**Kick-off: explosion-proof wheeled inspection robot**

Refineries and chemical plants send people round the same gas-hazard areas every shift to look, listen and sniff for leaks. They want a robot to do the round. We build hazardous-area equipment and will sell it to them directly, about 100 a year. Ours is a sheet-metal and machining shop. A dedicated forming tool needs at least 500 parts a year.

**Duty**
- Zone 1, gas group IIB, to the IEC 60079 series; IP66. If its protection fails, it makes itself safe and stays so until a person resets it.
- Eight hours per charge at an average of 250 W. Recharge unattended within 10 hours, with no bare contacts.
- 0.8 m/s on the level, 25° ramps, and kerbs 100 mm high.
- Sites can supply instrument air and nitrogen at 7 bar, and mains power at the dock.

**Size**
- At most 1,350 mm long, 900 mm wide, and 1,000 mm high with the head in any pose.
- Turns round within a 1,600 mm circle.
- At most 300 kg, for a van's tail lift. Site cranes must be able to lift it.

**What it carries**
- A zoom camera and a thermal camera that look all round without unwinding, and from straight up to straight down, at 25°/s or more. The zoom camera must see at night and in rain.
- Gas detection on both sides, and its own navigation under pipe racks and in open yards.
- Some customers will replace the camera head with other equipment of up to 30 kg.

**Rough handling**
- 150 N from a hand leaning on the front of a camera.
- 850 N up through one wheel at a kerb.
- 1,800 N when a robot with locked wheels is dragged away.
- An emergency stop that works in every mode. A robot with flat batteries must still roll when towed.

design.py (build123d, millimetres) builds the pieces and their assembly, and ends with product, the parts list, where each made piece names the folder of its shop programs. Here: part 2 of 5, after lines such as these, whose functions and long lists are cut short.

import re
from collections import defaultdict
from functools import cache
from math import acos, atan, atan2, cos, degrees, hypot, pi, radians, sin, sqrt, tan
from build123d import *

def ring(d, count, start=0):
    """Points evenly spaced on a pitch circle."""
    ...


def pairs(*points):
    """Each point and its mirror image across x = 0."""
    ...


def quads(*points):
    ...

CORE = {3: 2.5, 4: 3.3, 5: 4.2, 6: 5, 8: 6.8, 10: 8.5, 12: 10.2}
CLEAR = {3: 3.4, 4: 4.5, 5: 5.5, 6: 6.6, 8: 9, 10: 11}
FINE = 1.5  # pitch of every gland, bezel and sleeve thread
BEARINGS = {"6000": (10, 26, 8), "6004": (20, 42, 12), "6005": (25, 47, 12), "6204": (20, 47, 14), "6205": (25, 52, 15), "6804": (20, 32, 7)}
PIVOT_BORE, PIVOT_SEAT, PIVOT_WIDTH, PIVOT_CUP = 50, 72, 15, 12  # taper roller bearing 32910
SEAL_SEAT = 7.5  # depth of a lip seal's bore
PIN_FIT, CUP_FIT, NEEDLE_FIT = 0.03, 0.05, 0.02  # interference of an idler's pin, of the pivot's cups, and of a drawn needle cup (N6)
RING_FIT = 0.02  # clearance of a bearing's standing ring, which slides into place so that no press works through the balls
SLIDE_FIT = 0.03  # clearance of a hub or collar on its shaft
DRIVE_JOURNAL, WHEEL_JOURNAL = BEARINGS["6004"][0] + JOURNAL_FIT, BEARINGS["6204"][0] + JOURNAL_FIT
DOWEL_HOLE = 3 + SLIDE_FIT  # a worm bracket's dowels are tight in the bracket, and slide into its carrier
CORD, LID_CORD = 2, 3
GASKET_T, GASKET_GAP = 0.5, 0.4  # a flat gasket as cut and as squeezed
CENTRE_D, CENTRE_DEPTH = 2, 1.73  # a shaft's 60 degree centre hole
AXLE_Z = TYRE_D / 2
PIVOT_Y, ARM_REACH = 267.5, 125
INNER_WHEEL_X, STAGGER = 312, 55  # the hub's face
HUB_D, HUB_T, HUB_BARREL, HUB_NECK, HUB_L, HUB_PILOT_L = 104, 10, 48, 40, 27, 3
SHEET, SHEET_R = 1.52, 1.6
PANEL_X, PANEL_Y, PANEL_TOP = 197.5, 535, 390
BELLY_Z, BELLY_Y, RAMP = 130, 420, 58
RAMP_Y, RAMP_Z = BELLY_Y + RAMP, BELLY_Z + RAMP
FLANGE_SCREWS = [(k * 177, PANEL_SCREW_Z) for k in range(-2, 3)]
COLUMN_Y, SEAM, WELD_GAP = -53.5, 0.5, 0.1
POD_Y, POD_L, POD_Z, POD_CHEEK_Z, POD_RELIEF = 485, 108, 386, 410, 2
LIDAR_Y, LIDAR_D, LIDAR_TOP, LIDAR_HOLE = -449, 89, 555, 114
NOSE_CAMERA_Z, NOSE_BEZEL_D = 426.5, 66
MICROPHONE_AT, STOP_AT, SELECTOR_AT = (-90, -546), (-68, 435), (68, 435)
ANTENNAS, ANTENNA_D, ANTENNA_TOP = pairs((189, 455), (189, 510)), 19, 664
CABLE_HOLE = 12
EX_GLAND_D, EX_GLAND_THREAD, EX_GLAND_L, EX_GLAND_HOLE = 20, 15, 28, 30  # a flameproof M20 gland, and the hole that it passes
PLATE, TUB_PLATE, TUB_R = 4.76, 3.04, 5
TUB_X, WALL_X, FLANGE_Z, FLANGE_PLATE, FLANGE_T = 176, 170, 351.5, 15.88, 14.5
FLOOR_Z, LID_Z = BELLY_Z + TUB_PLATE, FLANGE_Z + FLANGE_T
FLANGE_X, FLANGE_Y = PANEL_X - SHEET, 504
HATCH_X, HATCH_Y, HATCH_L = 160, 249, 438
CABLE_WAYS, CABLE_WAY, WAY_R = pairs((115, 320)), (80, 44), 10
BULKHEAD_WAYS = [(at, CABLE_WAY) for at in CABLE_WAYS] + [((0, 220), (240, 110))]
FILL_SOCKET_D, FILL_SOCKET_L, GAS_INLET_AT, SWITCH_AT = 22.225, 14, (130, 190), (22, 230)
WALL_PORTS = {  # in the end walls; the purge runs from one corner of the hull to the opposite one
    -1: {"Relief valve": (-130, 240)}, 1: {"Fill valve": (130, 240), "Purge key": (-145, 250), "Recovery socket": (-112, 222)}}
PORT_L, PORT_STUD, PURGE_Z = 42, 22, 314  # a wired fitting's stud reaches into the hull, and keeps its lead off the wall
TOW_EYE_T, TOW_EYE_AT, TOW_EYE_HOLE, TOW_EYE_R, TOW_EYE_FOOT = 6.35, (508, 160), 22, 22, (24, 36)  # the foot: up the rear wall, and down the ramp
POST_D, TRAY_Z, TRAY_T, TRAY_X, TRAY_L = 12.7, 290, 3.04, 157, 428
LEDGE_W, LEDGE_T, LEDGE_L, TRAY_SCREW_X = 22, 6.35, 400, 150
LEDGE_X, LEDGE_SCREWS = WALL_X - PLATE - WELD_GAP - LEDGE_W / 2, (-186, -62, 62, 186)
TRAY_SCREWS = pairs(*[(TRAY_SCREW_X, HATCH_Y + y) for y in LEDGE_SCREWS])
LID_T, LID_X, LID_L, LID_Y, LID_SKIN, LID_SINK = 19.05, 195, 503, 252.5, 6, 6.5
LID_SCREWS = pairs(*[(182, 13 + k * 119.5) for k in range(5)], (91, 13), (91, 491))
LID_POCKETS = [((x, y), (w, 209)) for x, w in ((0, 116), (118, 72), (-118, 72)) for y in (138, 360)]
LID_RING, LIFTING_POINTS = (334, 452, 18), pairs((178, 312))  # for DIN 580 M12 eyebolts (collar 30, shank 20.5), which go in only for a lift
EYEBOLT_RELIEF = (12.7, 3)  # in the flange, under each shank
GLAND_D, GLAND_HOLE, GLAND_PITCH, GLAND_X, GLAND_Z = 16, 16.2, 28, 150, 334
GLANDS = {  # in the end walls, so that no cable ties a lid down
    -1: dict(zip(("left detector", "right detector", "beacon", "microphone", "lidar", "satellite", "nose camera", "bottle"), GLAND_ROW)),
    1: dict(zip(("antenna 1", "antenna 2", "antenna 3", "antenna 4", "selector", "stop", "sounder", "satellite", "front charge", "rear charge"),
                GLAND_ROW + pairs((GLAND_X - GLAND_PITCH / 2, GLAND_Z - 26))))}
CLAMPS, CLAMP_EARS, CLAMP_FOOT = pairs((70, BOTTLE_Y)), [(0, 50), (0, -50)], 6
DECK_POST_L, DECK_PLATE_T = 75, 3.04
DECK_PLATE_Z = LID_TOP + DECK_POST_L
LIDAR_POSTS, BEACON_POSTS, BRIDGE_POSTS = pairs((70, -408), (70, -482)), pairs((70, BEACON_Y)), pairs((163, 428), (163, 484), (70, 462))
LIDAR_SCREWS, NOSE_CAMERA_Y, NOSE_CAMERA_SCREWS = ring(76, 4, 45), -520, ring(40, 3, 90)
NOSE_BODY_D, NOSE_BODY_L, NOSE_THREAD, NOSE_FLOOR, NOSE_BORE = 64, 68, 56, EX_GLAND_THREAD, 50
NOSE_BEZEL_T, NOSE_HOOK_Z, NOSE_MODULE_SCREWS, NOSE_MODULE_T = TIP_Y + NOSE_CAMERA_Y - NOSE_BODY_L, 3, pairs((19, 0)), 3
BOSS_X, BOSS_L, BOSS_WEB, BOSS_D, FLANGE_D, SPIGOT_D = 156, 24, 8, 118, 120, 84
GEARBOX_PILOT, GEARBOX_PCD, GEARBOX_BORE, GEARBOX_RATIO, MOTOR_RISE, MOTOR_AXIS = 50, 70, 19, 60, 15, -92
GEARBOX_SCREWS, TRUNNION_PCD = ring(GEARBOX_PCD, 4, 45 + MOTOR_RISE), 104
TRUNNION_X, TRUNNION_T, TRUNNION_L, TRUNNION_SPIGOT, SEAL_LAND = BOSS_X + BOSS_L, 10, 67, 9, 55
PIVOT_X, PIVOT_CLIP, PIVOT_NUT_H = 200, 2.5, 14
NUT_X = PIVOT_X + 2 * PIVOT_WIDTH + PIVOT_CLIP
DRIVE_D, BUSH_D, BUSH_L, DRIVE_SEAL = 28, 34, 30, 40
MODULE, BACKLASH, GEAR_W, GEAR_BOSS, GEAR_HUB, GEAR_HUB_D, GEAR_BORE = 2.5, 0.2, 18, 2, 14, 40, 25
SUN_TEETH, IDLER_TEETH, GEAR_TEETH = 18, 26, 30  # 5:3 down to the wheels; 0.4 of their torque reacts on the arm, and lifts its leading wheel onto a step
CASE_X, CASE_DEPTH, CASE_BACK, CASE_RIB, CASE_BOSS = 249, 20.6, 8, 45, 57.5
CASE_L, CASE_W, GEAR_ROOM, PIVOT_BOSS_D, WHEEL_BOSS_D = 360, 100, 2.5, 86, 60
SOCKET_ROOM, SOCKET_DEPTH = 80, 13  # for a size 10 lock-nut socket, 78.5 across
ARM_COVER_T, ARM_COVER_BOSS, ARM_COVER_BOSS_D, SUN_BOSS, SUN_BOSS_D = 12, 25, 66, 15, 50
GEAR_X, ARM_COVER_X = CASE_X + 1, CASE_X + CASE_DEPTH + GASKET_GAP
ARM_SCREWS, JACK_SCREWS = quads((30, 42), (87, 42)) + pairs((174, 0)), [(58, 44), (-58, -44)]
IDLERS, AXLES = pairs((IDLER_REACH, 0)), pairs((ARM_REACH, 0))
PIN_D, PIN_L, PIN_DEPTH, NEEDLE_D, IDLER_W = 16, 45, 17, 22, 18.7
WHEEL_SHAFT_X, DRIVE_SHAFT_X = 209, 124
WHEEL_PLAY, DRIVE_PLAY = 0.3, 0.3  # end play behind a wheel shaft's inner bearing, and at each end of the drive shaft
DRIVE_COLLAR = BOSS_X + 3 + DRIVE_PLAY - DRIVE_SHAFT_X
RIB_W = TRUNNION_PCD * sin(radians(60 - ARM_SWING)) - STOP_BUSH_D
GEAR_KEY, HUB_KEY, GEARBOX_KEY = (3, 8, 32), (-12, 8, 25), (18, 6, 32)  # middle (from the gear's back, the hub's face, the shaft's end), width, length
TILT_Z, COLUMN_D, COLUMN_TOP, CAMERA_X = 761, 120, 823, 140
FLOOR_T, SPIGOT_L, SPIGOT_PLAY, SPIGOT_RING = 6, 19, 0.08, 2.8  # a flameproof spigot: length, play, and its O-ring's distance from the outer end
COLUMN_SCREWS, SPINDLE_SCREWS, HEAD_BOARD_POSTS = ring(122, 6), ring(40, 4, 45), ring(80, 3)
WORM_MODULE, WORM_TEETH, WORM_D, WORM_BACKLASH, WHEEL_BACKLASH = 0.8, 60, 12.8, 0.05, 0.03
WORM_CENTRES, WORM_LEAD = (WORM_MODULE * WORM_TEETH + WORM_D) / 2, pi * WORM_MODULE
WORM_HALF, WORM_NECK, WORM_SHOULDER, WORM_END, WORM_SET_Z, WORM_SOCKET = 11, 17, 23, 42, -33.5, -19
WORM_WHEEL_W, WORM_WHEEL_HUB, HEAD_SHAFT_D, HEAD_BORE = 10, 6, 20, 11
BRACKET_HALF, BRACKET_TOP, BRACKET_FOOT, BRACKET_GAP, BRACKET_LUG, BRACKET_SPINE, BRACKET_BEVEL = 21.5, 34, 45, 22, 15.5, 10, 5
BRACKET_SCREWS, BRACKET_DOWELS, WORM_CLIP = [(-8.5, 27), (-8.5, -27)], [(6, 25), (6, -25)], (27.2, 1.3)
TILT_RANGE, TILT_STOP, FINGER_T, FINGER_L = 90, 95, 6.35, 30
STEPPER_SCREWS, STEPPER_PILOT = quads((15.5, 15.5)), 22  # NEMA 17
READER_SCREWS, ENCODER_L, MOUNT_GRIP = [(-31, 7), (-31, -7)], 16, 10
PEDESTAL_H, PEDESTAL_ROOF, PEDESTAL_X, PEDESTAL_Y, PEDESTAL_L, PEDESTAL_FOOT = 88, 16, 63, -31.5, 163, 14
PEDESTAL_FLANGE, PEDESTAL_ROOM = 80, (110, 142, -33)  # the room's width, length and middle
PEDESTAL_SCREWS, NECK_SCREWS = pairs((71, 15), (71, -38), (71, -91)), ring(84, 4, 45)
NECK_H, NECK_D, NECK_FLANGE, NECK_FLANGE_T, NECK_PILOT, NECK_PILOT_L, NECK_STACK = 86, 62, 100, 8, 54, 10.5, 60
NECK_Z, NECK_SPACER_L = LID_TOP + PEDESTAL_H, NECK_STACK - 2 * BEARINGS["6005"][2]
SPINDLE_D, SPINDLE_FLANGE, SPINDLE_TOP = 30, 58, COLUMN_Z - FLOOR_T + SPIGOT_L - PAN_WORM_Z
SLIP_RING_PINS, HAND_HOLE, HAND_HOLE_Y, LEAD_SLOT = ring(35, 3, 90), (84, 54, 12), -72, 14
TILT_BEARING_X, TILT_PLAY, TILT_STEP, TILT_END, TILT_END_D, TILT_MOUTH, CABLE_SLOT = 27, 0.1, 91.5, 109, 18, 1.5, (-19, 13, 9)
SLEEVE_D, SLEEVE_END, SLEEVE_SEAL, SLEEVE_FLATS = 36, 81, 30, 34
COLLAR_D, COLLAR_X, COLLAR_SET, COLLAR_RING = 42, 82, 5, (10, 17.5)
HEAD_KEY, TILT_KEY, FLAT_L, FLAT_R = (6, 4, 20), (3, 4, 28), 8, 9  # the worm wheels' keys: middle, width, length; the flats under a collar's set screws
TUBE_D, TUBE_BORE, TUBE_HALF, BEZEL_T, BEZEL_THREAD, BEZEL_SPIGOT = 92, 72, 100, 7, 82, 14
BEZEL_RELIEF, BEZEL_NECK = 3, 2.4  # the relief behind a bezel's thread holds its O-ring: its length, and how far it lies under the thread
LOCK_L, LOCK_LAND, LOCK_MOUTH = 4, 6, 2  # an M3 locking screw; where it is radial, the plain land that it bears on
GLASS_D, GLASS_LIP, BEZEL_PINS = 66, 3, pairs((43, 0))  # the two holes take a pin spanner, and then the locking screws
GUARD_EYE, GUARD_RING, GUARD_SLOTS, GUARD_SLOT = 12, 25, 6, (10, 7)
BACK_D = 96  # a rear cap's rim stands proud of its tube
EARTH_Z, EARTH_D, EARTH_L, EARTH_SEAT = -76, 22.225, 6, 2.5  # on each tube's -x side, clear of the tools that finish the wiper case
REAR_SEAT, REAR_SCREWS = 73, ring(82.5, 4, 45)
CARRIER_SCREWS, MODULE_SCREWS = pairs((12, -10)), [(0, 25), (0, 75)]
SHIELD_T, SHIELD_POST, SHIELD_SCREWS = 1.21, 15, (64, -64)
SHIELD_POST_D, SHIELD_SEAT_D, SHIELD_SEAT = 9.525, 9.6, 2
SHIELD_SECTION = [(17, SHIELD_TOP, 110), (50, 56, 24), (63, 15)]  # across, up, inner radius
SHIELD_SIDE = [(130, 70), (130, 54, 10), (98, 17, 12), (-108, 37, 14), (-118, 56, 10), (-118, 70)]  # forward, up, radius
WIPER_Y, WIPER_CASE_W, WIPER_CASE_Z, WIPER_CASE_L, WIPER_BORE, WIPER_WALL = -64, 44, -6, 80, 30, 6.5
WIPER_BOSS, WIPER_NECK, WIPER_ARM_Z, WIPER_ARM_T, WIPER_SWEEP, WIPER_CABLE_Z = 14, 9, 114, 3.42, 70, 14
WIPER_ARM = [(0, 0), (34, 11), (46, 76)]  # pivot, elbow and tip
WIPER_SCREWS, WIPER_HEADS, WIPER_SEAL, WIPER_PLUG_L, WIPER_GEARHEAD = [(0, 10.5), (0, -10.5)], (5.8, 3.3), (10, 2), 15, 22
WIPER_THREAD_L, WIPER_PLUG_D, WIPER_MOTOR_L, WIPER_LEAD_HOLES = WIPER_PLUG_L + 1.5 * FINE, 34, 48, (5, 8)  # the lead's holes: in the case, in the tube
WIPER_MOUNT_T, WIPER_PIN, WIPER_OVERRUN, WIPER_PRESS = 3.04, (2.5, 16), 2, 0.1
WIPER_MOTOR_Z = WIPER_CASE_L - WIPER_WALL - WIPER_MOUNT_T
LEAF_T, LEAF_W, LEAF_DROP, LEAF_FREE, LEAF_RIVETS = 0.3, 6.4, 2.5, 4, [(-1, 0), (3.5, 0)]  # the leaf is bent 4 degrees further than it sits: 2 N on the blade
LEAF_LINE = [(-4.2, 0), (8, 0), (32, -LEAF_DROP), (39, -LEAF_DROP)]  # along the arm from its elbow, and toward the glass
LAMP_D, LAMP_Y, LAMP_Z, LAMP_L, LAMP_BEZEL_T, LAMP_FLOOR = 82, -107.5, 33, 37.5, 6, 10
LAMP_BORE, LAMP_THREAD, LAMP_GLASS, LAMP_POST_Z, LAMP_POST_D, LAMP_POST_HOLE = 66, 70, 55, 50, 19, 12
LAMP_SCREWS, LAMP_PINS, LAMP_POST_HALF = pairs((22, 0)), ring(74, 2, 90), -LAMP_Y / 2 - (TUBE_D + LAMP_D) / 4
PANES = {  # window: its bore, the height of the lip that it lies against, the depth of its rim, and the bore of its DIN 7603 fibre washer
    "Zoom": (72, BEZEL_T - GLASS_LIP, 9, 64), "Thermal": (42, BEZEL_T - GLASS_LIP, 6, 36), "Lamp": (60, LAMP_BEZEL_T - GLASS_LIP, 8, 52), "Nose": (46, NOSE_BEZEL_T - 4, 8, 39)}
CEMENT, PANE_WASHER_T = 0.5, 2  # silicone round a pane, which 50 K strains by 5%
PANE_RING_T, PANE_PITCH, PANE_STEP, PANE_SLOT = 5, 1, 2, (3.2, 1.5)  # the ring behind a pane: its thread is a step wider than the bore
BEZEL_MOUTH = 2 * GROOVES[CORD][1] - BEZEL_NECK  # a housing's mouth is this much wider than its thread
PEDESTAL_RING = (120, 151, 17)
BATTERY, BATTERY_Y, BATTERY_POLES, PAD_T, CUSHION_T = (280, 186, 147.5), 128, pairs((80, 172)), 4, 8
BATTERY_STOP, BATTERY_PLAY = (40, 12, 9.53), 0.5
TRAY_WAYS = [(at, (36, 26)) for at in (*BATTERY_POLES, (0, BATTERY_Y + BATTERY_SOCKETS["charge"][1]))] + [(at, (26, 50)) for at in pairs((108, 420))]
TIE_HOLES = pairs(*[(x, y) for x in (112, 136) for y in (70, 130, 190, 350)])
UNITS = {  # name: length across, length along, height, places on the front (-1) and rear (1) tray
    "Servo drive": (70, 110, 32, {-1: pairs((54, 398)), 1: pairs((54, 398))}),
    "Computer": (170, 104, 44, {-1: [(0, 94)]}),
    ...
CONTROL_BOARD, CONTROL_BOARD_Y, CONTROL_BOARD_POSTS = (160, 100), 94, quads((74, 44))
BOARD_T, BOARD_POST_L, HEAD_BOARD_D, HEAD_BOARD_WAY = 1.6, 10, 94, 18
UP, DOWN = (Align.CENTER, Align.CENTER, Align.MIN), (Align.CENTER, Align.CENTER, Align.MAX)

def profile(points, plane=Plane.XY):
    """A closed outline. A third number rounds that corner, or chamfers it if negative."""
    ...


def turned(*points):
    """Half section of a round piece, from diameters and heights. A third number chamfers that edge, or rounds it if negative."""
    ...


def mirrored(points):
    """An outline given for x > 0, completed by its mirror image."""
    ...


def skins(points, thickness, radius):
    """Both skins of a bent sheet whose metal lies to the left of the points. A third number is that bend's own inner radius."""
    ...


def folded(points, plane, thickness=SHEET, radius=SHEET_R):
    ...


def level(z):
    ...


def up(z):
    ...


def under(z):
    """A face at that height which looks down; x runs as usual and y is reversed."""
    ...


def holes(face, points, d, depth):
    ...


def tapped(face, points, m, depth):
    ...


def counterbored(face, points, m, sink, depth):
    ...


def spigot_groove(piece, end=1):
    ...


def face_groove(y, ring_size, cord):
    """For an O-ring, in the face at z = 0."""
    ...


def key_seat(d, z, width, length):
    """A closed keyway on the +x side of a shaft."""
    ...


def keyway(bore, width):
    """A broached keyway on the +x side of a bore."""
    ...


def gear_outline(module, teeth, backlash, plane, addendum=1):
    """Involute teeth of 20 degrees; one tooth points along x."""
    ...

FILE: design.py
def tube_face(x, y):
    """The side of a camera tube that looks toward (x, y); its own x runs forward."""
    return Plane((x * TUBE_D / 2, y * TUBE_D / 2, 0), (0, 0, 1), (x, y, 0))


def bezel_socket(thread, top, bore, land=0):
    """A housing's open end: a plain mouth for the O-ring, the thread, and its relief. Round a land it is wider, so that the O-ring passes clear of the locking screw's hole."""
    seat, wide = top - land, thread + LOCK_MOUTH
    mouth, end = seat - BEZEL_RELIEF, seat - BEZEL_SPIGOT
    entry = [(wide, top, 0.3), (wide, seat + 1), (thread + BEZEL_MOUTH, seat)] if land else [(thread + BEZEL_MOUTH, top, 0.3)]
    return [*entry, (thread + BEZEL_MOUTH, mouth), (thread, mouth), (thread, end), (thread + 0.5, end), (thread + 0.5, end - 3), (bore, end - 3)]


def lock_face(d, top):
    """Where a radial locking screw stands in a housing: on its +y side, over the cover's land."""
    return Plane((0, d / 2, top - LOCK_LAND / 2), (0, 0, 1), (0, 1, 0))


def camera_tube(toward_column):
    seat, side = SPIGOT_L + 1 - TUBE_HALF, tube_face(toward_column, 0)
    with BuildPart() as tube:
        revolve(turned((REAR_SEAT, -TUBE_HALF, 0.8), (TUBE_D, -TUBE_HALF, 0.3), (TUBE_D, TUBE_HALF, 0.3), *bezel_socket(BEZEL_THREAD, TUBE_HALF, TUBE_BORE),
                       (TUBE_BORE, seat), (REAR_SEAT, seat)), Axis.Z)
        holes(side, [(0, 0)], SLEEVE_D + 0.2, TUBE_D / 3)
        holes(side, [(0, 0)], COLLAR_D + 0.2, COLLAR_X + COLLAR_RING[1] - CAMERA_X + TUBE_D / 2)
        holes(tube_face(0, 1), [(z, 0) for z in SHIELD_SCREWS], SHIELD_SEAT_D, SHIELD_SEAT)
        holes(tube_face(-1, 0), [(EARTH_Z, 0)], EARTH_D + 0.2, EARTH_SEAT)
        tapped(under(-TUBE_HALF), REAR_SCREWS, 3, 8)
    return tube.part


def make_earth_boss():
    """At the rear of each camera, welded into a blind seat; its thread takes a bonding lead."""
    with BuildPart() as boss:
        Cylinder(EARTH_D / 2, EARTH_L, align=UP)
        holes(level(EARTH_L), [(0, 0)], 4, EARTH_L)
    return boss.part


def make_zoom_tube():
    with BuildPart() as tube:
        add(camera_tube(1))
        holes(tube_face(0, -1), [(WIPER_CABLE_Z, 0)], WIPER_LEAD_HOLES[1], TUBE_D / 4)
    return tube.part


def make_thermal_tube():
    with BuildPart() as tube:
        add(camera_tube(-1))
        holes(tube_face(0, -1), [(LAMP_POST_Z, 0)], LAMP_POST_HOLE, TUBE_D / 4)
    return tube.part


def bezel_outside(d, height, thread, land=0):
    """Flange above z = 0; below it the land for a radial locking screw, if there is one, and a threaded spigot with its relief."""
    neck, relief = thread - BEZEL_NECK, -land - BEZEL_RELIEF
    collar = [(neck, -land), (thread, -land), (thread, 0)] if land else [(neck, 0)]
    return [(thread, -land - BEZEL_SPIGOT, 1), (thread, relief), (neck, relief), *collar, (d, 0, 0.3), (d, height, -1.5)]


def pane_back(window):
    _, lip, rim, _ = PANES[window]
    return lip - rim


def pane_thread(window):
    return PANES[window][0] + PANE_STEP


def pane_seat(window, land=0):
    """A bezel's inside behind its lip: the pane's bore, a relief round the washer, and the thread of the ring that clamps both."""
    (bore, lip, _, _), back, thread = PANES[window], pane_back(window), pane_thread(window)
    return [(bore, lip), (bore, back), (thread + 0.2, back), (thread + 0.2, back - PANE_WASHER_T), (thread, back - PANE_WASHER_T), (thread, -land - BEZEL_SPIGOT)]


def window_ring(window):
    """Screwed into a bezel behind the pane, so that a blow from outside goes into metal and not into the cement."""
    thread, opening = pane_thread(window), PANES[window][3] + 1
    with BuildPart() as clamp:
        revolve(turned((opening, 0, 0.3), (thread, 0, 0.6), (thread, PANE_RING_T, 0.6), (opening, PANE_RING_T, 0.3)), Axis.Z)
        with Locations(up(PANE_RING_T)):
            Box(thread + 2, *PANE_SLOT, align=DOWN, mode=Mode.SUBTRACT)
    return clamp.part


def make_zoom_ring():
    return window_ring("Zoom")


def make_thermal_ring():
    return window_ring("Thermal")


def make_lamp_ring():
    return window_ring("Lamp")


def make_nose_ring():
    return window_ring("Nose")


def make_zoom_bezel():
    with BuildPart() as bezel:
        revolve(turned(*bezel_outside(TUBE_D, BEZEL_T, BEZEL_THREAD), (GLASS_D, BEZEL_T, 0.5), (GLASS_D, BEZEL_T - GLASS_LIP), *pane_seat("Zoom")), Axis.Z)
        holes(level(BEZEL_T), BEZEL_PINS, 3, BEZEL_T)
    return bezel.part


def make_thermal_bezel():
    """An eye and six slots guard the germanium window."""
    lip = BEZEL_T - GLASS_LIP
    with BuildPart() as bezel:
        revolve(turned(*bezel_outside(TUBE_D, BEZEL_T, BEZEL_THREAD), (0, BEZEL_T), (0, lip), *pane_seat("Thermal")), Axis.Z)
        with BuildSketch(level(lip)):
            Circle(GUARD_EYE / 2)
            with PolarLocations(GUARD_RING / 2, GUARD_SLOTS, 90):
                SlotOverall(*GUARD_SLOT, rotation=90)
        extrude(amount=GLASS_LIP, mode=Mode.SUBTRACT)
        holes(level(BEZEL_T), BEZEL_PINS, 3, BEZEL_T)
    return bezel.part


def make_camera_back():
    """Rear flange; the camera's carrier is screwed to its spigot."""
    with BuildPart() as back:
        revolve(turned((0, -BEZEL_T), (BACK_D, -BEZEL_T, -1.5), (BACK_D, 0, 0.3), (REAR_SEAT - SPIGOT_PLAY, 0), (REAR_SEAT - SPIGOT_PLAY, SPIGOT_L, 0.5), (0, SPIGOT_L)), Axis.Z)
        spigot_groove("Camera back")
        holes(level(0), REAR_SCREWS, CLEAR[3], BEZEL_T)
        tapped(level(SPIGOT_L), CARRIER_SCREWS, 4, 9)
    return back.part


def make_sunshield():
    line = mirrored(SHIELD_SECTION[::-1])
    with BuildPart() as blank:
        extrude(folded(line, Plane.XY, SHIELD_T), amount=150, both=True)
        extrude(profile(SHIELD_SIDE, Plane.ZY), amount=TUBE_D, both=True, mode=Mode.INTERSECT)
    outward = lambda face: face.normal_at().dot(Vector(face.center().X, face.center().Y, 0).normalized())
    skin = [face for face in blank.faces() if face.area > 500 and outward(face) > 0.5]
    with BuildPart() as shield:
        add(Solid.thicken(Shell(skin), -SHIELD_T))
        holes(tube_face(0, 1).offset(SHIELD_POST + SHIELD_T), [(z, 0) for z in SHIELD_SCREWS], CLEAR[4], 2 * SHIELD_T)
    return shield.part


def make_shield_post():
    """Welded into a blind seat, so that no hole goes through the camera's tube."""
    return post(SHIELD_POST + SHIELD_SEAT, 4, SHIELD_POST_D)


def make_wiper_case():
    """Saddled to the zoom tube; z = 0 is its open rear end, and the wiper's shaft is its axis. The heads of the motor's screws key into two blind holes."""
    floor, tip = WIPER_CASE_L - WIPER_WALL, WIPER_ARM_Z - WIPER_CASE_Z - WIPER_NECK
    with BuildPart() as case:
        with BuildSketch():
            Circle(WIPER_CASE_W / 2)
            Rectangle(WIPER_CASE_W, -WIPER_Y / 2, align=(Align.CENTER, Align.MIN))
            with Locations((0, -WIPER_Y)):
                Circle(TUBE_D / 2 + WELD_GAP, mode=Mode.SUBTRACT)
        extrude(amount=WIPER_CASE_L)
        Cylinder(WIPER_BOSS / 2, tip, align=UP)
        holes(under(0), [(0, 0)], WIPER_BORE, WIPER_THREAD_L)
        holes(under(0), [(0, 0)], WIPER_BORE - FINE, floor)
        holes(under(floor), WIPER_SCREWS, *WIPER_HEADS)
        holes(under(0), [(0, 0)], 6.03, tip)
        holes(level(tip), [(0, 0)], *WIPER_SEAL)
        holes(Plane.ZX.offset(WIPER_CASE_W / 2), [(WIPER_CABLE_Z - WIPER_CASE_Z, 0)], WIPER_LEAD_HOLES[0], 12)
    return case.part


def make_wiper_mount():
    """Screwed to the motor's face. The cross pin in the shaft swings in its window, whose flanks end the sweep."""
    (d, length), stop = WIPER_PIN, radians(WIPER_SWEEP / 2 + WIPER_OVERRUN)
    apex = d / 2 / cos(stop)
    with BuildSketch() as window:
        Circle(length / 2 + 0.4)
        for side in (1, -1):
            add(profile([(0, side * apex), *pairs((side * length, side * (apex + length * tan(stop))))]), mode=Mode.SUBTRACT)
        Circle(3.5)
    with BuildPart() as mount:
        Cylinder((WIPER_BORE - FINE - 0.3) / 2, WIPER_MOUNT_T, align=UP)
        extrude(window.sketch, amount=WIPER_MOUNT_T, dir=(0, 0, 1), mode=Mode.SUBTRACT)
        holes(level(WIPER_MOUNT_T), WIPER_SCREWS, CLEAR[3], WIPER_MOUNT_T)
    return mount.part


def make_wiper_spacer():
    """Keeps the motor forward, between its gearhead and the case's plug."""
    with BuildPart() as spacer:
        with BuildSketch():
            Circle((WIPER_BORE - FINE - 0.5) / 2)
            Circle(12.5, mode=Mode.SUBTRACT)
            Rectangle(8, WIPER_BORE, align=(Align.CENTER, Align.MIN), mode=Mode.SUBTRACT)
        extrude(amount=WIPER_MOTOR_Z - WIPER_GEARHEAD - WIPER_PLUG_L)
    return spacer.part


def wiper_leg():
    """At the arm's elbow, with x along its outer leg."""
    _, elbow, tip = WIPER_ARM
    return Pos(*elbow) * Rot(0, 0, degrees(atan2(tip[1] - elbow[1], tip[0] - elbow[0])))


def make_wiper_spring():
    """A leaf behind the arm, which presses the blade on the glass."""
    with BuildPart() as leaf:
        extrude(folded(LEAF_LINE[::-1], Plane.XZ, LEAF_T, 1.5), amount=LEAF_W / 2, both=True)
        holes(level(0), LEAF_RIVETS, 2.1, LEAF_T)
    return leaf.part


def make_wiper_arm():
    pivot, elbow, tip = WIPER_ARM
    with BuildPart() as arm:
        with BuildSketch():
            Circle(8)
            for a, b, width in ((pivot, elbow, 11), (elbow, tip, 8)):
                SlotCenterPoint(((a[0] + b[0]) / 2, (a[1] + b[1]) / 2), b, width)
            add(shaft_flats(4.2, 6.2), mode=Mode.SUBTRACT)
        extrude(amount=WIPER_ARM_T)
        holes(wiper_leg() * up(WIPER_ARM_T), LEAF_RIVETS, 2.1, WIPER_ARM_T)
    return arm.part


def shaft_flats(across, d):
    with BuildSketch() as flats:
        Circle(d / 2)
        Rectangle(d, across, mode=Mode.INTERSECT)
    return flats.sketch


def make_lamp_body():
    with BuildPart() as body:
        revolve(turned((0, 0), (LAMP_D, 0, -2), (LAMP_D, LAMP_L, 0.3), *bezel_socket(LAMP_THREAD, LAMP_L, LAMP_BORE), (LAMP_BORE, LAMP_FLOOR), (0, LAMP_FLOOR)), Axis.Z)
        holes(Plane.ZX.offset(LAMP_D / 2), [(LAMP_POST_Z - LAMP_Z, 0)], LAMP_POST_HOLE, 10)
        tapped(level(LAMP_FLOOR), LAMP_SCREWS, 3, 5)
    return body.part


def make_lamp_bezel():
    with BuildPart() as bezel:
        revolve(turned(*bezel_outside(LAMP_D, LAMP_BEZEL_T, LAMP_THREAD), (LAMP_GLASS, LAMP_BEZEL_T, 1), (LAMP_GLASS, LAMP_BEZEL_T - GLASS_LIP), *pane_seat("Lamp")), Axis.Z)
        holes(level(LAMP_BEZEL_T), LAMP_PINS, 3, LAMP_BEZEL_T)
    return bezel.part


def make_lamp_post():
    """Hollow for the lamp's lead, and welded all round: first to the lamp, and to the thermal tube only once both have been finished on the lathe."""
    half, d = LAMP_POST_HALF, LAMP_POST_HOLE - 0.1
    end = [(LAMP_POST_D, half, 0.5), (d, half), (d, half + 4, 0.5), (7, half + 4)]
    with BuildPart() as post:
        revolve(turned(*end, *[(p[0], -p[1], *p[2:]) for p in reversed(end)]), Axis.Z)
    return post.part


def make_nose_bezel():
    """A hook spanner takes it by two holes in its rim, behind the cover."""
    top = NOSE_BEZEL_T
    with BuildPart() as bezel:
        revolve(turned(*bezel_outside(NOSE_BEZEL_D, top, NOSE_THREAD, LOCK_LAND), (52, top, 0.5), (52, top - 2), (41, top - 2), (41, PANES["Nose"][1]),
                       *pane_seat("Nose", LOCK_LAND)), Axis.Z)
        for x, _ in pairs((NOSE_BEZEL_D / 2, 0)):
            holes(Plane((x, 0, NOSE_HOOK_Z), (0, 0, 1), (x, 0, 0)), [(0, 0)], 4, 3.5)
    return bezel.part


# ======== Gas-tight hull
TUB_LINE = mirrored([(BELLY_Y, BELLY_Z), (RAMP_Y, RAMP_Z), (RAMP_Y, FLANGE_Z)][::-1])[::-1]


def make_hull_tub():
    """Floor, ramps and end walls, bent from one plate."""
    with BuildPart() as tub:
        extrude(folded(TUB_LINE, Plane.YZ, TUB_PLATE, TUB_R), amount=TUB_X, both=True)
        for end in (-1, 1):
            wall = Plane((0, end * RAMP_Y, 0), (1, 0, 0), (0, end, 0))
            holes(wall, [(x, -end * z) for x, z in (*GLANDS[end].values(), *WALL_PORTS[end].values())], GLAND_HOLE, TUB_PLATE)
    return tub.part


def make_hull_side():
    with BuildPart() as side:
        extrude(profile(skins(TUB_LINE, TUB_PLATE, TUB_R)[1]), amount=PLATE, dir=(0, 0, 1))
        holes(level(PLATE), pairs((PIVOT_Y, AXLE_Z)), BOSS_D + 0.4, PLATE)
        holes(level(PLATE), [SWITCH_AT], GLAND_HOLE, PLATE)
    return side.part


def make_bulkhead():
    half = WALL_X - PLATE - WELD_GAP
    with BuildPart() as bulkhead:
        extrude(profile(mirrored([(half, FLOOR_Z, -10), (half, FLANGE_Z, -10)])), amount=PLATE, dir=(0, 0, 1))
        with BuildSketch():
            for at, size in BULKHEAD_WAYS:
                with Locations(at):
                    RectangleRounded(*size, WAY_R)
        extrude(amount=PLATE, mode=Mode.SUBTRACT)
        holes(level(PLATE), [(x, PURGE_Z + z) for x, z in unit_screws("Purge controller")], CLEAR[4], PLATE)
    return bulkhead.part


def make_tow_eye():
    """Welded round the fold between the rear wall and its ramp, under the panel; x runs to the rear and y up."""
    (y, z), (rise, run), r, wall = TOW_EYE_AT, TOW_EYE_FOOT, TOW_EYE_R, RAMP_Y + WELD_GAP
    outline = [(wall - run, RAMP_Z - run), (wall, RAMP_Z, TUB_R + TUB_PLATE), (wall, RAMP_Z + rise), (wall + 10, RAMP_Z + rise, 4), (y + r, z + r / 2, r), (y + r, z - r, r),
               (wall - run + 12, z - r, 4)]
    with BuildPart() as eye:
        extrude(profile(outline), amount=TOW_EYE_T, dir=(0, 0, 1))
        holes(level(TOW_EYE_T), [TOW_EYE_AT], TOW_EYE_HOLE, TOW_EYE_T)
    return eye.part


def flange_threads(blind):
    """The lid screws of both lids; those over the bulkhead must not break through into the hull."""
    return [(x, end * y) for x, y in LID_SCREWS for end in (1, -1) if (abs(x) < WALL_X and y < RAMP_Y) == blind]

def make_hull_flange():
    with BuildPart() as flange:
        with BuildSketch():
            RectangleRounded(2 * FLANGE_X, 2 * FLANGE_Y, 8)
            with Locations((0, HATCH_Y), (0, -HATCH_Y)):
                RectangleRounded(2 * HATCH_X, HATCH_L, 12, mode=Mode.SUBTRACT)
        extrude(amount=FLANGE_T)
        holes(level(FLANGE_T), flange_threads(False), 8, FLANGE_T)
        holes(level(FLANGE_T), flange_threads(True), 8, 9.4)
        holes(level(FLANGE_T), flange_threads(True), CORE[8], 11.4)
        holes(level(FLANGE_T), [(x, end * y) for x, y in LIFTING_POINTS for end in (1, -1)], *EYEBOLT_RELIEF)
        for side in (1, -1):
            tapped(Plane((side * FLANGE_X, 0, 0), (0, side, 0), (side, 0, 0)), [(y, z - FLANGE_Z) for y, z in FLANGE_SCREWS], 4, 10)
    return flange.part


def drive_boss_blank(stock):
    """With that much left on both registers and on the outer face."""
    wall, pilot, spigot, top = WALL_X - BOSS_X, GEARBOX_PILOT - 2 * stock, SPIGOT_D - 2 * stock, BOSS_L + stock
    with BuildPart() as blank:
        revolve(turned((pilot, 0, 0.5 + stock), (BOSS_D, 0, 1), (BOSS_D, wall), (FLANGE_D, wall), (FLANGE_D, top, 0.5 + stock), (spigot, top, 0.5),
                       (spigot, BOSS_WEB + stock), (pilot, BOSS_WEB + stock)), Axis.Z)
    return blank.part


def make_drive_boss():
    """Welded into the hull's side: the gearbox is centred from within, the trunnion from without."""
    with BuildPart() as boss:
        add(drive_boss_blank(0))
        holes(level(BOSS_WEB), GEARBOX_SCREWS, CLEAR[6], BOSS_WEB)
        tapped(level(BOSS_L), ring(TRUNNION_PCD, 6), 8, 13)
    return boss.part


def make_fill_socket():
    """Welded on an end wall for a valve, the key switch or the recovery socket."""
    with BuildPart() as socket:
        Cylinder(FILL_SOCKET_D / 2, FILL_SOCKET_L, align=UP)
        holes(level(FILL_SOCKET_L), [(0, 0)], GLAND_D, FILL_SOCKET_L)
    return socket.part


def post(length, m, d=POST_D):
    with BuildPart() as rod:
        Cylinder(d / 2, length, align=UP)
        tapped(level(length), [(0, 0)], m, 11)
    return rod.part


def make_tray_ledge():
    """Welded along the hull's side; a tray lies on two, and gives them its heat."""
    with BuildPart() as ledge:
        Box(LEDGE_W, LEDGE_L, LEDGE_T, align=UP)
        holes(level(LEDGE_T), [(TRAY_SCREW_X - LEDGE_X, y) for y in LEDGE_SCREWS], 5, LEDGE_T)
    return ledge.part


def make_panel_post():
    return post(PANEL_Y - SHEET - RAMP_Y, 4)


def on_column(points):
    return [(x, COLUMN_Y + y) for x, y in points]


def lid(end):
    """Pocketed from below between its ribs; the screw holes for fittings on top are blind."""
    toward = lambda points: [(x, end * y) for x, y in points]
    with BuildPart() as plate:
        with BuildSketch():
            with Locations((0, end * LID_Y)):
                RectangleRounded(2 * LID_X, LID_L, 8)
        extrude(amount=LID_T)
        with BuildSketch():
            for at, size in LID_POCKETS:
                with Locations(*toward([at])):
                    RectangleRounded(*size, 12)
        extrude(amount=LID_T - LID_SKIN, mode=Mode.SUBTRACT)
        face_groove(end * HATCH_Y, LID_RING, LID_CORD)
        counterbored(level(LID_T), toward(LID_SCREWS), 8, LID_SINK, LID_T)
        holes(level(LID_T), toward(LIFTING_POINTS), 12, LID_T)
    return plate.part


def make_front_lid():
    with BuildPart() as plate:
        add(lid(-1))
        tapped(level(LID_T), LIDAR_POSTS + BEACON_POSTS, 6, 12)
        tapped(level(LID_T), on_column(PEDESTAL_SCREWS), 8, 13)
        holes(level(LID_T), on_column(SLIP_RING_PINS), 3, LID_SKIN)
        with BuildSketch(Pos(0, COLUMN_Y, LID_T)):  # the head's plugs come up through this hole, and the pedestal shares the hull's nitrogen
            SlotCenterPoint((0, HAND_HOLE_Y / 2), (0, 0), LEAD_SLOT)
            with Locations((0, HAND_HOLE_Y)):
                RectangleRounded(*HAND_HOLE)
        extrude(amount=-LID_SKIN, mode=Mode.SUBTRACT)
    return plate.part


def make_rear_lid():
    with BuildPart() as plate:
        add(lid(1))
        holes(level(LID_T), [GAS_INLET_AT], GLAND_D, LID_SKIN)
        tapped(level(LID_T), BRIDGE_POSTS + [(x + u, y + v) for x, y in CLAMPS for u, v in CLAMP_EARS], 6, 12)
    return plate.part


def unit_screws(name):
    across, along = UNITS[name][0] / 2 - 8, UNITS[name][1] / 2 - 8
    return quads((across, along)) if UNITS[name][0] > 60 else [(across, along), (-across, -along)]


def tray(end):
    """Carries the electrics and presses the battery onto its pads; +y points away from the bulkhead."""
    with BuildPart() as plate:
        with BuildSketch():
            with Locations((0, HATCH_Y)):
                RectangleRounded(2 * TRAY_X, TRAY_L, 12)
            for at, size in TRAY_WAYS:
                with Locations(at):
                    RectangleRounded(*size, 6, mode=Mode.SUBTRACT)
        extrude(amount=TRAY_T)
        holes(level(TRAY_T), TRAY_SCREWS + TIE_HOLES, CLEAR[5], TRAY_T)
        for name, (*_, places) in UNITS.items():
            for x, y in places.get(end, []):
                holes(level(TRAY_T), [(x + u, y + v) for u, v in unit_screws(name)], CLEAR[4], TRAY_T)
        if end > 0:
            holes(level(TRAY_T), [(x, CONTROL_BOARD_Y + y) for x, y in CONTROL_BOARD_POSTS], 4.2, TRAY_T)
    return plate.part


def make_front_tray():
    return tray(-1)


def make_rear_tray():
    return tray(1)


def make_battery_stop():
    """Four of these on the floor keep a battery from sliding."""
    with BuildPart() as stop:
        with BuildSketch():
            RectangleRounded(*BATTERY_STOP[:2], 3)
        extrude(amount=BATTERY_STOP[2])
    return stop.part


def battery_strip(thickness):
    with BuildPart() as pad:
        with BuildSketch():
            RectangleRounded(20, BATTERY[1] - 10, 3)
        extrude(amount=thickness)
    return pad.part


def make_battery_pad():
    return battery_strip(PAD_T)


def make_battery_cushion():
    """The tray squeezes it by a third."""
    return battery_strip(CUSHION_T)


def make_control_board():
    with BuildPart() as board:
        with BuildSketch():
            RectangleRounded(*CONTROL_BOARD, 3)
        extrude(amount=BOARD_T)
        holes(level(BOARD_T), CONTROL_BOARD_POSTS, 3.2, BOARD_T)
    return board.part


def make_head_board():
    with BuildPart() as board:
        Cylinder(HEAD_BOARD_D / 2, BOARD_T, align=UP)
        holes(level(BOARD_T), [(0, 0)], HEAD_BOARD_WAY, BOARD_T)
        holes(level(BOARD_T), HEAD_BOARD_POSTS, 3.2, BOARD_T)
    return board.part


# ======== Plates under the decks
def make_lidar_plate():
    """Its front turns down to carry the nose camera."""
    top, camera = DECK_PLATE_T, NOSE_CAMERA_Z - DECK_PLATE_Z
    with BuildPart() as plate:
        line = [(LIDAR_POSTS[0][1] + 14, top), (NOSE_CAMERA_Y, top), (NOSE_CAMERA_Y, camera - 26)]
        extrude(folded(line, Plane.YZ, DECK_PLATE_T, 4), amount=LIDAR_POSTS[0][0] + 12, both=True)
        holes(level(top), LIDAR_POSTS, CLEAR[6], top)
        holes(level(top), [(x, LIDAR_Y + y) for x, y in LIDAR_SCREWS], CLEAR[4], top)
        holes(level(top), [(0, LIDAR_Y)], CABLE_HOLE, top)
        front = Plane((0, NOSE_CAMERA_Y, camera), (1, 0, 0), (0, -1, 0))
        holes(front, NOSE_CAMERA_SCREWS, CLEAR[4], top)
        holes(front, [(0, 0)], EX_GLAND_HOLE, top)
    return plate.part


def make_beacon_bar():
    with BuildPart() as bar:
        with BuildSketch():
            RectangleRounded(2 * BEACON_POSTS[0][0] + 24, 36, 6)
        extrude(amount=DECK_PLATE_T)
        holes(level(DECK_PLATE_T), [(x, 0) for x, _ in BEACON_POSTS], CLEAR[6], DECK_PLATE_T)
        holes(level(DECK_PLATE_T), [(0, 0)], 16.3, DECK_PLATE_T)
    return bar.part


def make_switch_bridge():
    """Stop button, selector and antennas; its ears reach into the pods."""
    front, back = POD_Y - POD_L / 2 + 10, POD_Y + POD_L / 2 - 15
    with BuildPart() as bridge:
        extrude(profile(mirrored([(172, 412, 6), (172, front, 3), (201, front, 6), (201, back, 6)])), amount=DECK_PLATE_T, dir=(0, 0, 1))
        holes(level(DECK_PLATE_T), BRIDGE_POSTS, CLEAR[6], DECK_PLATE_T)
        holes(level(DECK_PLATE_T), [STOP_AT, SELECTOR_AT], 22.3, DECK_PLATE_T)  # the standard 22 mm panel hole
        holes(level(DECK_PLATE_T), ANTENNAS, 15, DECK_PLATE_T)
    return bridge.part


def make_nose_camera_body():
    """The gland screws into its floor. Two screws hold the camera level, and the locking screw's hole marks the top."""
    with BuildPart() as body:
        revolve(turned((EX_GLAND_D, 0), (NOSE_BODY_D, 0, 0.5), (NOSE_BODY_D, NOSE_BODY_L, 0.3), *bezel_socket(NOSE_THREAD, NOSE_BODY_L, NOSE_BORE, LOCK_LAND),
                       (NOSE_BORE, NOSE_FLOOR), (EX_GLAND_D, NOSE_FLOOR)), Axis.Z)
        tapped(under(0), [(x, -y) for x, y in NOSE_CAMERA_SCREWS], 4, 8.5)
        tapped(level(NOSE_FLOOR), NOSE_MODULE_SCREWS, 3, 8)
        holes(lock_face(NOSE_BODY_D, NOSE_BODY_L), [(0, 0)], 3, LOCK_L)
    return body.part


# ======== Swing arm; z points away from the hull and x along the arm
def make_trunnion():
    """z = 0 seats on the boss, and the spigot seals in it. Both cones slide on its journal, so that the nut sets their preload."""
    spigot, land, thread = SPIGOT_D - 0.05, PIVOT_X - TRUNNION_X, NUT_X - TRUNNION_X
    bush, seal, journal = BUSH_L - TRUNNION_SPIGOT, TRUNNION_L - SEAL_SEAT, PIVOT_BORE - RING_FIT
    with BuildPart() as trunnion:
        revolve(turned((BUSH_D, -TRUNNION_SPIGOT, 0.5), (spigot, -TRUNNION_SPIGOT, 0.5), (spigot, 0), (FLANGE_D, 0, 0.5), (FLANGE_D, TRUNNION_T, 1), (SEAL_LAND, TRUNNION_T, -1),
                       (SEAL_LAND, land, 0.8), (journal, land), (journal, thread - 3.15), (PIVOT_BORE - 2.4, thread - 3.15), (PIVOT_BORE - 2.4, thread), (PIVOT_BORE, thread),
                       (PIVOT_BORE, TRUNNION_L, 1), (DRIVE_SEAL, TRUNNION_L, 0.5), (DRIVE_SEAL, seal), (DRIVE_D + 3, seal), (DRIVE_D + 3, bush), (BUSH_D, bush)), Axis.Z)
        spigot_groove("Trunnion")
        holes(level(TRUNNION_T), ring(TRUNNION_PCD, 6), CLEAR[8], TRUNNION_T)
    return trunnion.part


def make_flame_bush():
    """A long narrow gap round the drive shaft, which lets no spark out."""
    with BuildPart() as bush:
        bore, d = DRIVE_D + 0.15, BUSH_D + 0.05
        revolve(turned((bore, 0, 0.5), (d, 0, 0.5), (d, BUSH_L, 0.5), (bore, BUSH_L, 0.5)), Axis.Z)
    return bush.part


def make_drive_shaft():
    """Plugs into the gearbox; the sun gear is cut on it."""
    collar, sun, journal, width = DRIVE_COLLAR, GEAR_X - DRIVE_SHAFT_X, DRIVE_JOURNAL, BEARINGS["6004"][2]
    plug, seat = GEARBOX_BORE - 0.02, ARM_COVER_X - DRIVE_SHAFT_X
    with BuildPart() as shaft:
        revolve(turned((0, 0), (plug, 0, 1), (plug, collar), (DRIVE_D, collar, 1.2), (DRIVE_D, sun), (26, sun), (26, seat), (journal, seat), (journal, seat + width, 0.5),
                       (CENTRE_D, seat + width), (0, seat + width - CENTRE_DEPTH)), Axis.Z)
        extrude(gear_outline(MODULE, SUN_TEETH, BACKLASH, level(sun)), amount=GEAR_W)
        key_seat(GEARBOX_BORE, *GEARBOX_KEY)
    return shaft.part


def make_arm_gear():
    """On each wheel shaft; z = 0 is the back of its teeth, and its hub gives the key its length."""
    top = GEAR_W + GEAR_BOSS
    with BuildPart() as gear:
        revolve(turned((GEAR_BORE, -GEAR_HUB, 0.5), (GEAR_HUB_D, -GEAR_HUB, 0.5), (GEAR_HUB_D, GEAR_W), (34, GEAR_W), (34, top), (GEAR_BORE, top, 0.5)), Axis.Z)
        with BuildSketch():
            add(gear_outline(MODULE, GEAR_TEETH, BACKLASH, Plane.XY))
            Circle(GEAR_HUB_D / 2, mode=Mode.SUBTRACT)
        extrude(amount=GEAR_W)
        keyway(GEAR_BORE, 8)
    return gear.part


def make_idler():
    bore = NEEDLE_D - NEEDLE_FIT
    with BuildPart() as idler:
        extrude(gear_outline(MODULE, IDLER_TEETH, BACKLASH, Plane.XY), amount=IDLER_W)
        revolve(turned((0, 0), (bore + 1, 0), (bore, 0.5), (bore, IDLER_W - 0.5), (bore + 1, IDLER_W), (0, IDLER_W)), Axis.Z, mode=Mode.SUBTRACT)
    return idler.part


def gear_room():
    with BuildSketch() as room:
        Circle(SOCKET_ROOM / 2)
        for centres, teeth in ((IDLERS, IDLER_TEETH), (AXLES, GEAR_TEETH)):
            with Locations(*centres):
                Circle(MODULE * (teeth + 2) / 2 + GEAR_ROOM)
        fillet([v for v in room.vertices() if abs(v.Y) > 1], 8)
    return room.sketch


def make_arm_case():
    """z = 0 is the floor of the gear room. The rib on its back meets two stops at each end of the swing."""
    seat, clip = WHEEL_SHAFT_X - WHEEL_PLAY - CASE_X, PIVOT_X + PIVOT_WIDTH - CASE_X
    with BuildPart() as case:
        with BuildSketch(level(-CASE_BACK)):
            SlotOverall(CASE_L, CASE_W)
        extrude(amount=CASE_BACK + CASE_DEPTH)
        with BuildSketch(level(-CASE_RIB)) as back:
            Rectangle(2 * ARM_REACH, RIB_W)
            Circle(PIVOT_BOSS_D / 2)
            with Locations(*AXLES):
                Circle(WHEEL_BOSS_D / 2)
            fillet([v for v in back.vertices() if abs(v.Y) > 1], 10)
        extrude(amount=CASE_RIB - CASE_BACK)
        with Locations((0, 0, -CASE_BOSS)):
            Cylinder(PIVOT_BOSS_D / 2, CASE_BOSS - CASE_RIB, align=UP)
        extrude(gear_room(), amount=CASE_DEPTH, mode=Mode.SUBTRACT)
        holes(level(0), [(0, 0)], SOCKET_ROOM, SOCKET_DEPTH)
        holes(level(0), [(0, 0)], PIVOT_SEAT - CUP_FIT, CASE_BOSS)
        holes(level(clip + 2.65), [(0, 0)], 75, 2.65)  # groove for a DIN 472 circlip, which both cups bear on
        holes(level(0), AXLES, BEARINGS["6204"][1] + RING_FIT, -seat)
        holes(level(seat), AXLES, 40, 1.5)
        holes(level(0), IDLERS, PIN_D - PIN_FIT, PIN_DEPTH)
        tapped(level(CASE_DEPTH), ARM_SCREWS, 5, 11)
    return case.part


def make_arm_gasket():
    with BuildPart() as gasket:
        with BuildSketch():
            SlotOverall(CASE_L, CASE_W)
            add(gear_room(), mode=Mode.SUBTRACT)
        extrude(amount=GASKET_T)
        holes(level(GASKET_T), ARM_SCREWS, CLEAR[5], GASKET_T)
    return gasket.part


def make_arm_cover():
    """Slides over three bearings and two pins; two of its screws jack it off again."""
    (_, seat, width), (_, sun_seat, sun_width) = BEARINGS["6205"], BEARINGS["6004"]
    with BuildPart() as cover:
        with BuildSketch():
            SlotOverall(CASE_L, CASE_W)
        extrude(amount=ARM_COVER_T)
        Cylinder(SUN_BOSS_D / 2, SUN_BOSS, align=UP)
        with Locations(*AXLES):
            Cylinder(ARM_COVER_BOSS_D / 2, ARM_COVER_BOSS, align=UP)
        holes(under(0), AXLES, seat + RING_FIT, width)
        holes(under(0), AXLES, 46, ARM_COVER_BOSS)
        holes(level(ARM_COVER_BOSS), AXLES, seat, SEAL_SEAT)
        holes(under(0), [(0, 0)], sun_seat + RING_FIT, sun_width + DRIVE_PLAY)
        holes(under(0), [(0, 0)], 34, sun_width + DRIVE_PLAY + 0.4)
        holes(under(0), IDLERS, PIN_D + 0.02, 8)
        counterbored(level(ARM_COVER_T), ARM_SCREWS, 5, 5.5, ARM_COVER_T)
        holes(level(ARM_COVER_T), JACK_SCREWS, 5, ARM_COVER_T)
    return cover.part


def wheel_shaft(hub_x):
    journal, width, gear, hub = WHEEL_JOURNAL, BEARINGS["6204"][2], GEAR_X - WHEEL_SHAFT_X, hub_x - WHEEL_SHAFT_X
    end, seat, step = hub + HUB_PILOT_L - 0.5, GEAR_BORE, ARM_COVER_X + BEARINGS["6205"][2] - WHEEL_SHAFT_X
    with BuildPart() as shaft:
        revolve(turned((0, 0), (journal, 0, 0.8), (journal, width), (28, width, 0.3), (28, gear - GEAR_HUB, 0.3), (seat, gear - GEAR_HUB), (seat, step),
                       (seat - SLIDE_FIT, step), (seat - SLIDE_FIT, end, 0.8), (0, end)), Axis.Z)
        key_seat(GEAR_BORE, gear + GEAR_KEY[0], *GEAR_KEY[1:])
        key_seat(GEAR_BORE, hub + HUB_KEY[0], *HUB_KEY[1:])
        tapped(level(end), [(0, 0)], 8, 19)
    return shaft.part


def make_short_wheel_shaft():
    return wheel_shaft(INNER_WHEEL_X)


def make_long_wheel_shaft():
    return wheel_shaft(INNER_WHEEL_X + STAGGER)


# ======== Pan and tilt drives
def bracket_side():
    half = BRACKET_HALF
    return profile([(half, -BRACKET_FOOT), (half, BRACKET_TOP), (-BRACKET_LUG, BRACKET_TOP), (-BRACKET_LUG, BRACKET_GAP), (BRACKET_SPINE, BRACKET_GAP, 5), (BRACKET_SPINE, -BRACKET_GAP, 5),
                    (-BRACKET_LUG, -BRACKET_GAP), (-BRACKET_LUG, -BRACKET_TOP - 1, 5), (-half, -BRACKET_TOP - 1), (-half, -BRACKET_FOOT)], Plane.YZ)


def make_worm_bracket():
    """z is the worm's axis, the wheel lies toward -y, and the face at +x is screwed to its carrier."""
    half, (_, seat, width) = BRACKET_HALF, BEARINGS["6000"]
    with BuildPart() as bracket:
        extrude(bracket_side(), amount=half, both=True)
        chamfer(bracket.edges().filter_by(Axis.Z).group_by(Axis.Y)[-1], BRACKET_BEVEL)
        holes(level(BRACKET_TOP), [(0, 0)], seat + RING_FIT, BRACKET_TOP + WORM_SHOULDER + width)
        holes(level(WORM_SHOULDER + width + WORM_CLIP[1]), [(0, 0)], *WORM_CLIP)  # groove for a DIN 472 circlip
        holes(under(-BRACKET_FOOT), [(0, 0)], 20, BRACKET_FOOT)
        holes(under(-BRACKET_FOOT), [(0, 0)], STEPPER_PILOT + 0.1, 2.5)
        holes(level(BRACKET_TOP), STEPPER_SCREWS, CLEAR[3], BRACKET_TOP + BRACKET_FOOT)
        holes(level(BRACKET_TOP), STEPPER_SCREWS, 6, BRACKET_TOP + BRACKET_FOOT - 6)
        holes(Plane.ZX.offset(half), [(WORM_SET_Z, 0)], 3.4, half)  # the key's way to the set screw
        tapped(Plane.YZ.offset(half), BRACKET_SCREWS, 4, 7.6)
        holes(Plane.YZ.offset(half), BRACKET_DOWELS, 3, 7)
    return bracket.part


def worm_gap(r):
    """Width of the worm's groove at that radius."""
    return WORM_LEAD / 2 + WORM_BACKLASH + 2 * (r - WORM_D / 2) * tan(radians(20))


def worm_blank():
    tip, neck, journal, top = WORM_D + 2 * WORM_MODULE, WORM_D - 2.5 * WORM_MODULE - 0.4, BEARINGS["6000"][0], WORM_SHOULDER + BEARINGS["6000"][2] + 0.5
    end = [(tip, WORM_HALF), (neck, WORM_HALF), (neck, WORM_NECK), (12.5, WORM_NECK), (12.5, WORM_SHOULDER), (journal, WORM_SHOULDER)]
    with BuildPart() as blank:
        revolve(turned(*end, (journal, top, 0.4), (CENTRE_D, top), (0, top - CENTRE_DEPTH), (0, WORM_SOCKET), (5.02, WORM_SOCKET), (5.02, -WORM_END), (journal, -WORM_END, 0.4),
                       *[(d, -z) for d, z in reversed(end)]), Axis.Z)
    return blank.part


def make_worm():
    """One right-hand start; the stepper's shaft enters its lower end."""
    tip, root, journal, turns = WORM_D / 2 + WORM_MODULE, WORM_D / 2 - 1.25 * WORM_MODULE, BEARINGS["6000"][0], int(WORM_HALF / WORM_LEAD) + 2
    with BuildPart() as groove:
        section = profile([(r, side * worm_gap(r) / 2) for r, side in ((root, 1), (root, -1), (tip + 0.2, -1), (tip + 0.2, 1))], Plane.XZ)
        sweep(section, path=Edge.make_helix(WORM_LEAD, WORM_LEAD, root), is_frenet=True)
    with BuildPart() as worm:
        add(worm_blank())
        for turn in range(-turns, turns):
            add(Pos(0, 0, turn * WORM_LEAD) * Rot(0, 0, -90) * groove.part, mode=Mode.SUBTRACT, clean=False)
        holes(Plane.ZX.offset(journal / 2), [(WORM_SET_Z, 0)], 3, journal / 2)
    return worm.part


def stop_finger_blank():
    r, lean = WORM_CENTRES - BRACKET_LUG, radians(TILT_STOP - 90)
    tip = (r - FINGER_L * sin(lean)) / cos(lean)
    with BuildPart() as blank:
        Cylinder(r, FINGER_T, align=UP)
        extrude(profile([(-r * sin(lean), r * cos(lean)), (-FINGER_L, tip, 2), (-FINGER_L, -tip, 2), (-r * sin(lean), -r * cos(lean))]), amount=FINGER_T, dir=(0, 0, 1))
    return blank.part


def make_stop_finger():
    """Keyed on the tilt shaft; its flanks meet the worm bracket's lugs a little past each end of the range."""
    with BuildPart() as finger:
        add(stop_finger_blank())
        holes(level(FINGER_T), [(0, 0)], HEAD_SHAFT_D + RING_FIT, FINGER_T)
        keyway(HEAD_SHAFT_D, 4)
    return finger.part


def drive_holes():
    """Bracket screws, dowels and reader screws, from the wheel's axis: toward the worm, and along it."""
    return [(WORM_CENTRES + u, v) for u, v in BRACKET_SCREWS], [(WORM_CENTRES + u, v) for u, v in BRACKET_DOWELS], READER_SCREWS


def drive_seat(face, thickness):
    """The holes that take a worm bracket and an encoder reader on the far side of a wall."""
    screws, dowels, reader = drive_holes()
    counterbored(face, screws, 4, thickness - MOUNT_GRIP, thickness)
    counterbored(face, reader, 3, thickness - MOUNT_GRIP, thickness)
    holes(face, dowels, 6.5, thickness - MOUNT_GRIP)
    holes(face, dowels, DOWEL_HOLE, thickness)


def make_pedestal():
    """An upturned box on the front lid; z is the pan axis."""
    width, length, middle = PEDESTAL_ROOM
    with BuildPart() as pedestal:
        for half, height in ((PEDESTAL_FLANGE, PEDESTAL_FOOT), (PEDESTAL_X, PEDESTAL_H)):
            with BuildSketch():
                with Locations((0, PEDESTAL_Y)):
                    RectangleRounded(2 * half, PEDESTAL_L, 14)
            extrude(amount=height)
        with BuildSketch():
            with Locations((0, middle)):
                RectangleRounded(width, length, 10)
        extrude(amount=PEDESTAL_H - PEDESTAL_ROOF, mode=Mode.SUBTRACT)
        face_groove(middle, PEDESTAL_RING, CORD)
        top = level(PEDESTAL_H)
        holes(top, [(0, 0)], NECK_PILOT, NECK_PILOT_L)
        holes(top, [(0, 0)], 42, PEDESTAL_ROOF)
        tapped(top, NECK_SCREWS, 5, 9.5)
        drive_seat(top, PEDESTAL_ROOF)
        holes(level(PEDESTAL_FOOT), PEDESTAL_SCREWS, CLEAR[8], PEDESTAL_FOOT)
    return pedestal.part


def make_pan_neck():
    """Two bearings, whose outer rings slide in, then the flame path and the seal."""
    seal, stack, pilot, gap = BEARINGS["6005"][1], NECK_STACK - NECK_PILOT_L, NECK_PILOT - 0.05, SPINDLE_D + 0.15
    seat = seal + RING_FIT
    with BuildPart() as neck:
        revolve(turned((seat, 0.2 - NECK_PILOT_L, 0.5), (pilot, 0.2 - NECK_PILOT_L, 0.5), (pilot, GASKET_GAP), (NECK_FLANGE, GASKET_GAP, 0.5), (NECK_FLANGE, NECK_FLANGE_T, 1),
                       (NECK_D, NECK_FLANGE_T, -3), (NECK_D, NECK_H, 1), (seal, NECK_H, 0.5), (seal, NECK_H - SEAL_SEAT), (gap, NECK_H - SEAL_SEAT), (gap, stack + 2),
                       (41, stack + 2), (41, stack), (seat, stack)), Axis.Z)
        holes(level(NECK_FLANGE_T), NECK_SCREWS, CLEAR[5], NECK_FLANGE_T)
    return neck.part


def make_neck_gasket():
    """Also closes the screw and dowel holes in the pedestal's roof."""
    with BuildPart() as gasket:
        Cylinder(NECK_FLANGE / 2, GASKET_T, align=UP)
        holes(level(GASKET_T), [(0, 0)], NECK_PILOT + 0.4, GASKET_T)
        holes(level(GASKET_T), NECK_SCREWS, CLEAR[5], GASKET_T)
    return gasket.part


def neck_spacer(bore, d):
    with BuildPart() as spacer:
        revolve(turned((bore, 0, 0.3), (d, 0, 0.5), (d, NECK_SPACER_L, 0.5), (bore, NECK_SPACER_L, 0.3)), Axis.Z)
    return spacer.part


def make_bearing_spacer():
    """Between the outer rings of the pan bearings."""
    return neck_spacer(41, BEARINGS["6005"][1] - 0.2)


def make_inner_spacer():
    """Between their inner rings: the lower ring is pressed up to it."""
    return neck_spacer(BEARINGS["6005"][0] + 0.2, 31)


def make_pan_spindle():
    """z = 0 is the middle of its worm wheel; its flange is a flameproof spigot in the column's floor. It is relieved between its two bearing seats."""
    top, journal, clip, seat = SPINDLE_TOP, TILT_BEARING_X, -WORM_WHEEL_W / 2, HEAD_SHAFT_D - 0.02
    flange, d, (bore, _, width) = top - SPIGOT_L, SPINDLE_FLANGE - SPIGOT_PLAY, BEARINGS["6005"]
    low, high = journal + width + 2, journal + NECK_STACK - width - 2
    with BuildPart() as spindle:
        revolve(turned((HEAD_BORE, clip - 4, 0.5), (seat, clip - 4, 0.5), (seat, clip - 1.3), (19, clip - 1.3), (19, clip), (seat, clip), (seat, journal + 0.2), (bore, journal + 0.2, 0.5),
                       (bore, low), (bore - 0.6, low), (bore - 0.6, high - 1), (bore, high), (bore, journal + NECK_STACK),
                       (SPINDLE_D, journal + NECK_STACK, 1), (SPINDLE_D, flange, -1), (d, flange, 0.3), (d, top, 0.5), (HEAD_BORE, top, 0.5)), Axis.Z)
        spigot_groove("Spindle")
        tapped(level(top), SPINDLE_SCREWS, 5, 11.5)
        key_seat(HEAD_SHAFT_D, *HEAD_KEY)
    return spindle.part


def tilt_reader_screws():
    return [(-v, u) for u, v in READER_SCREWS]
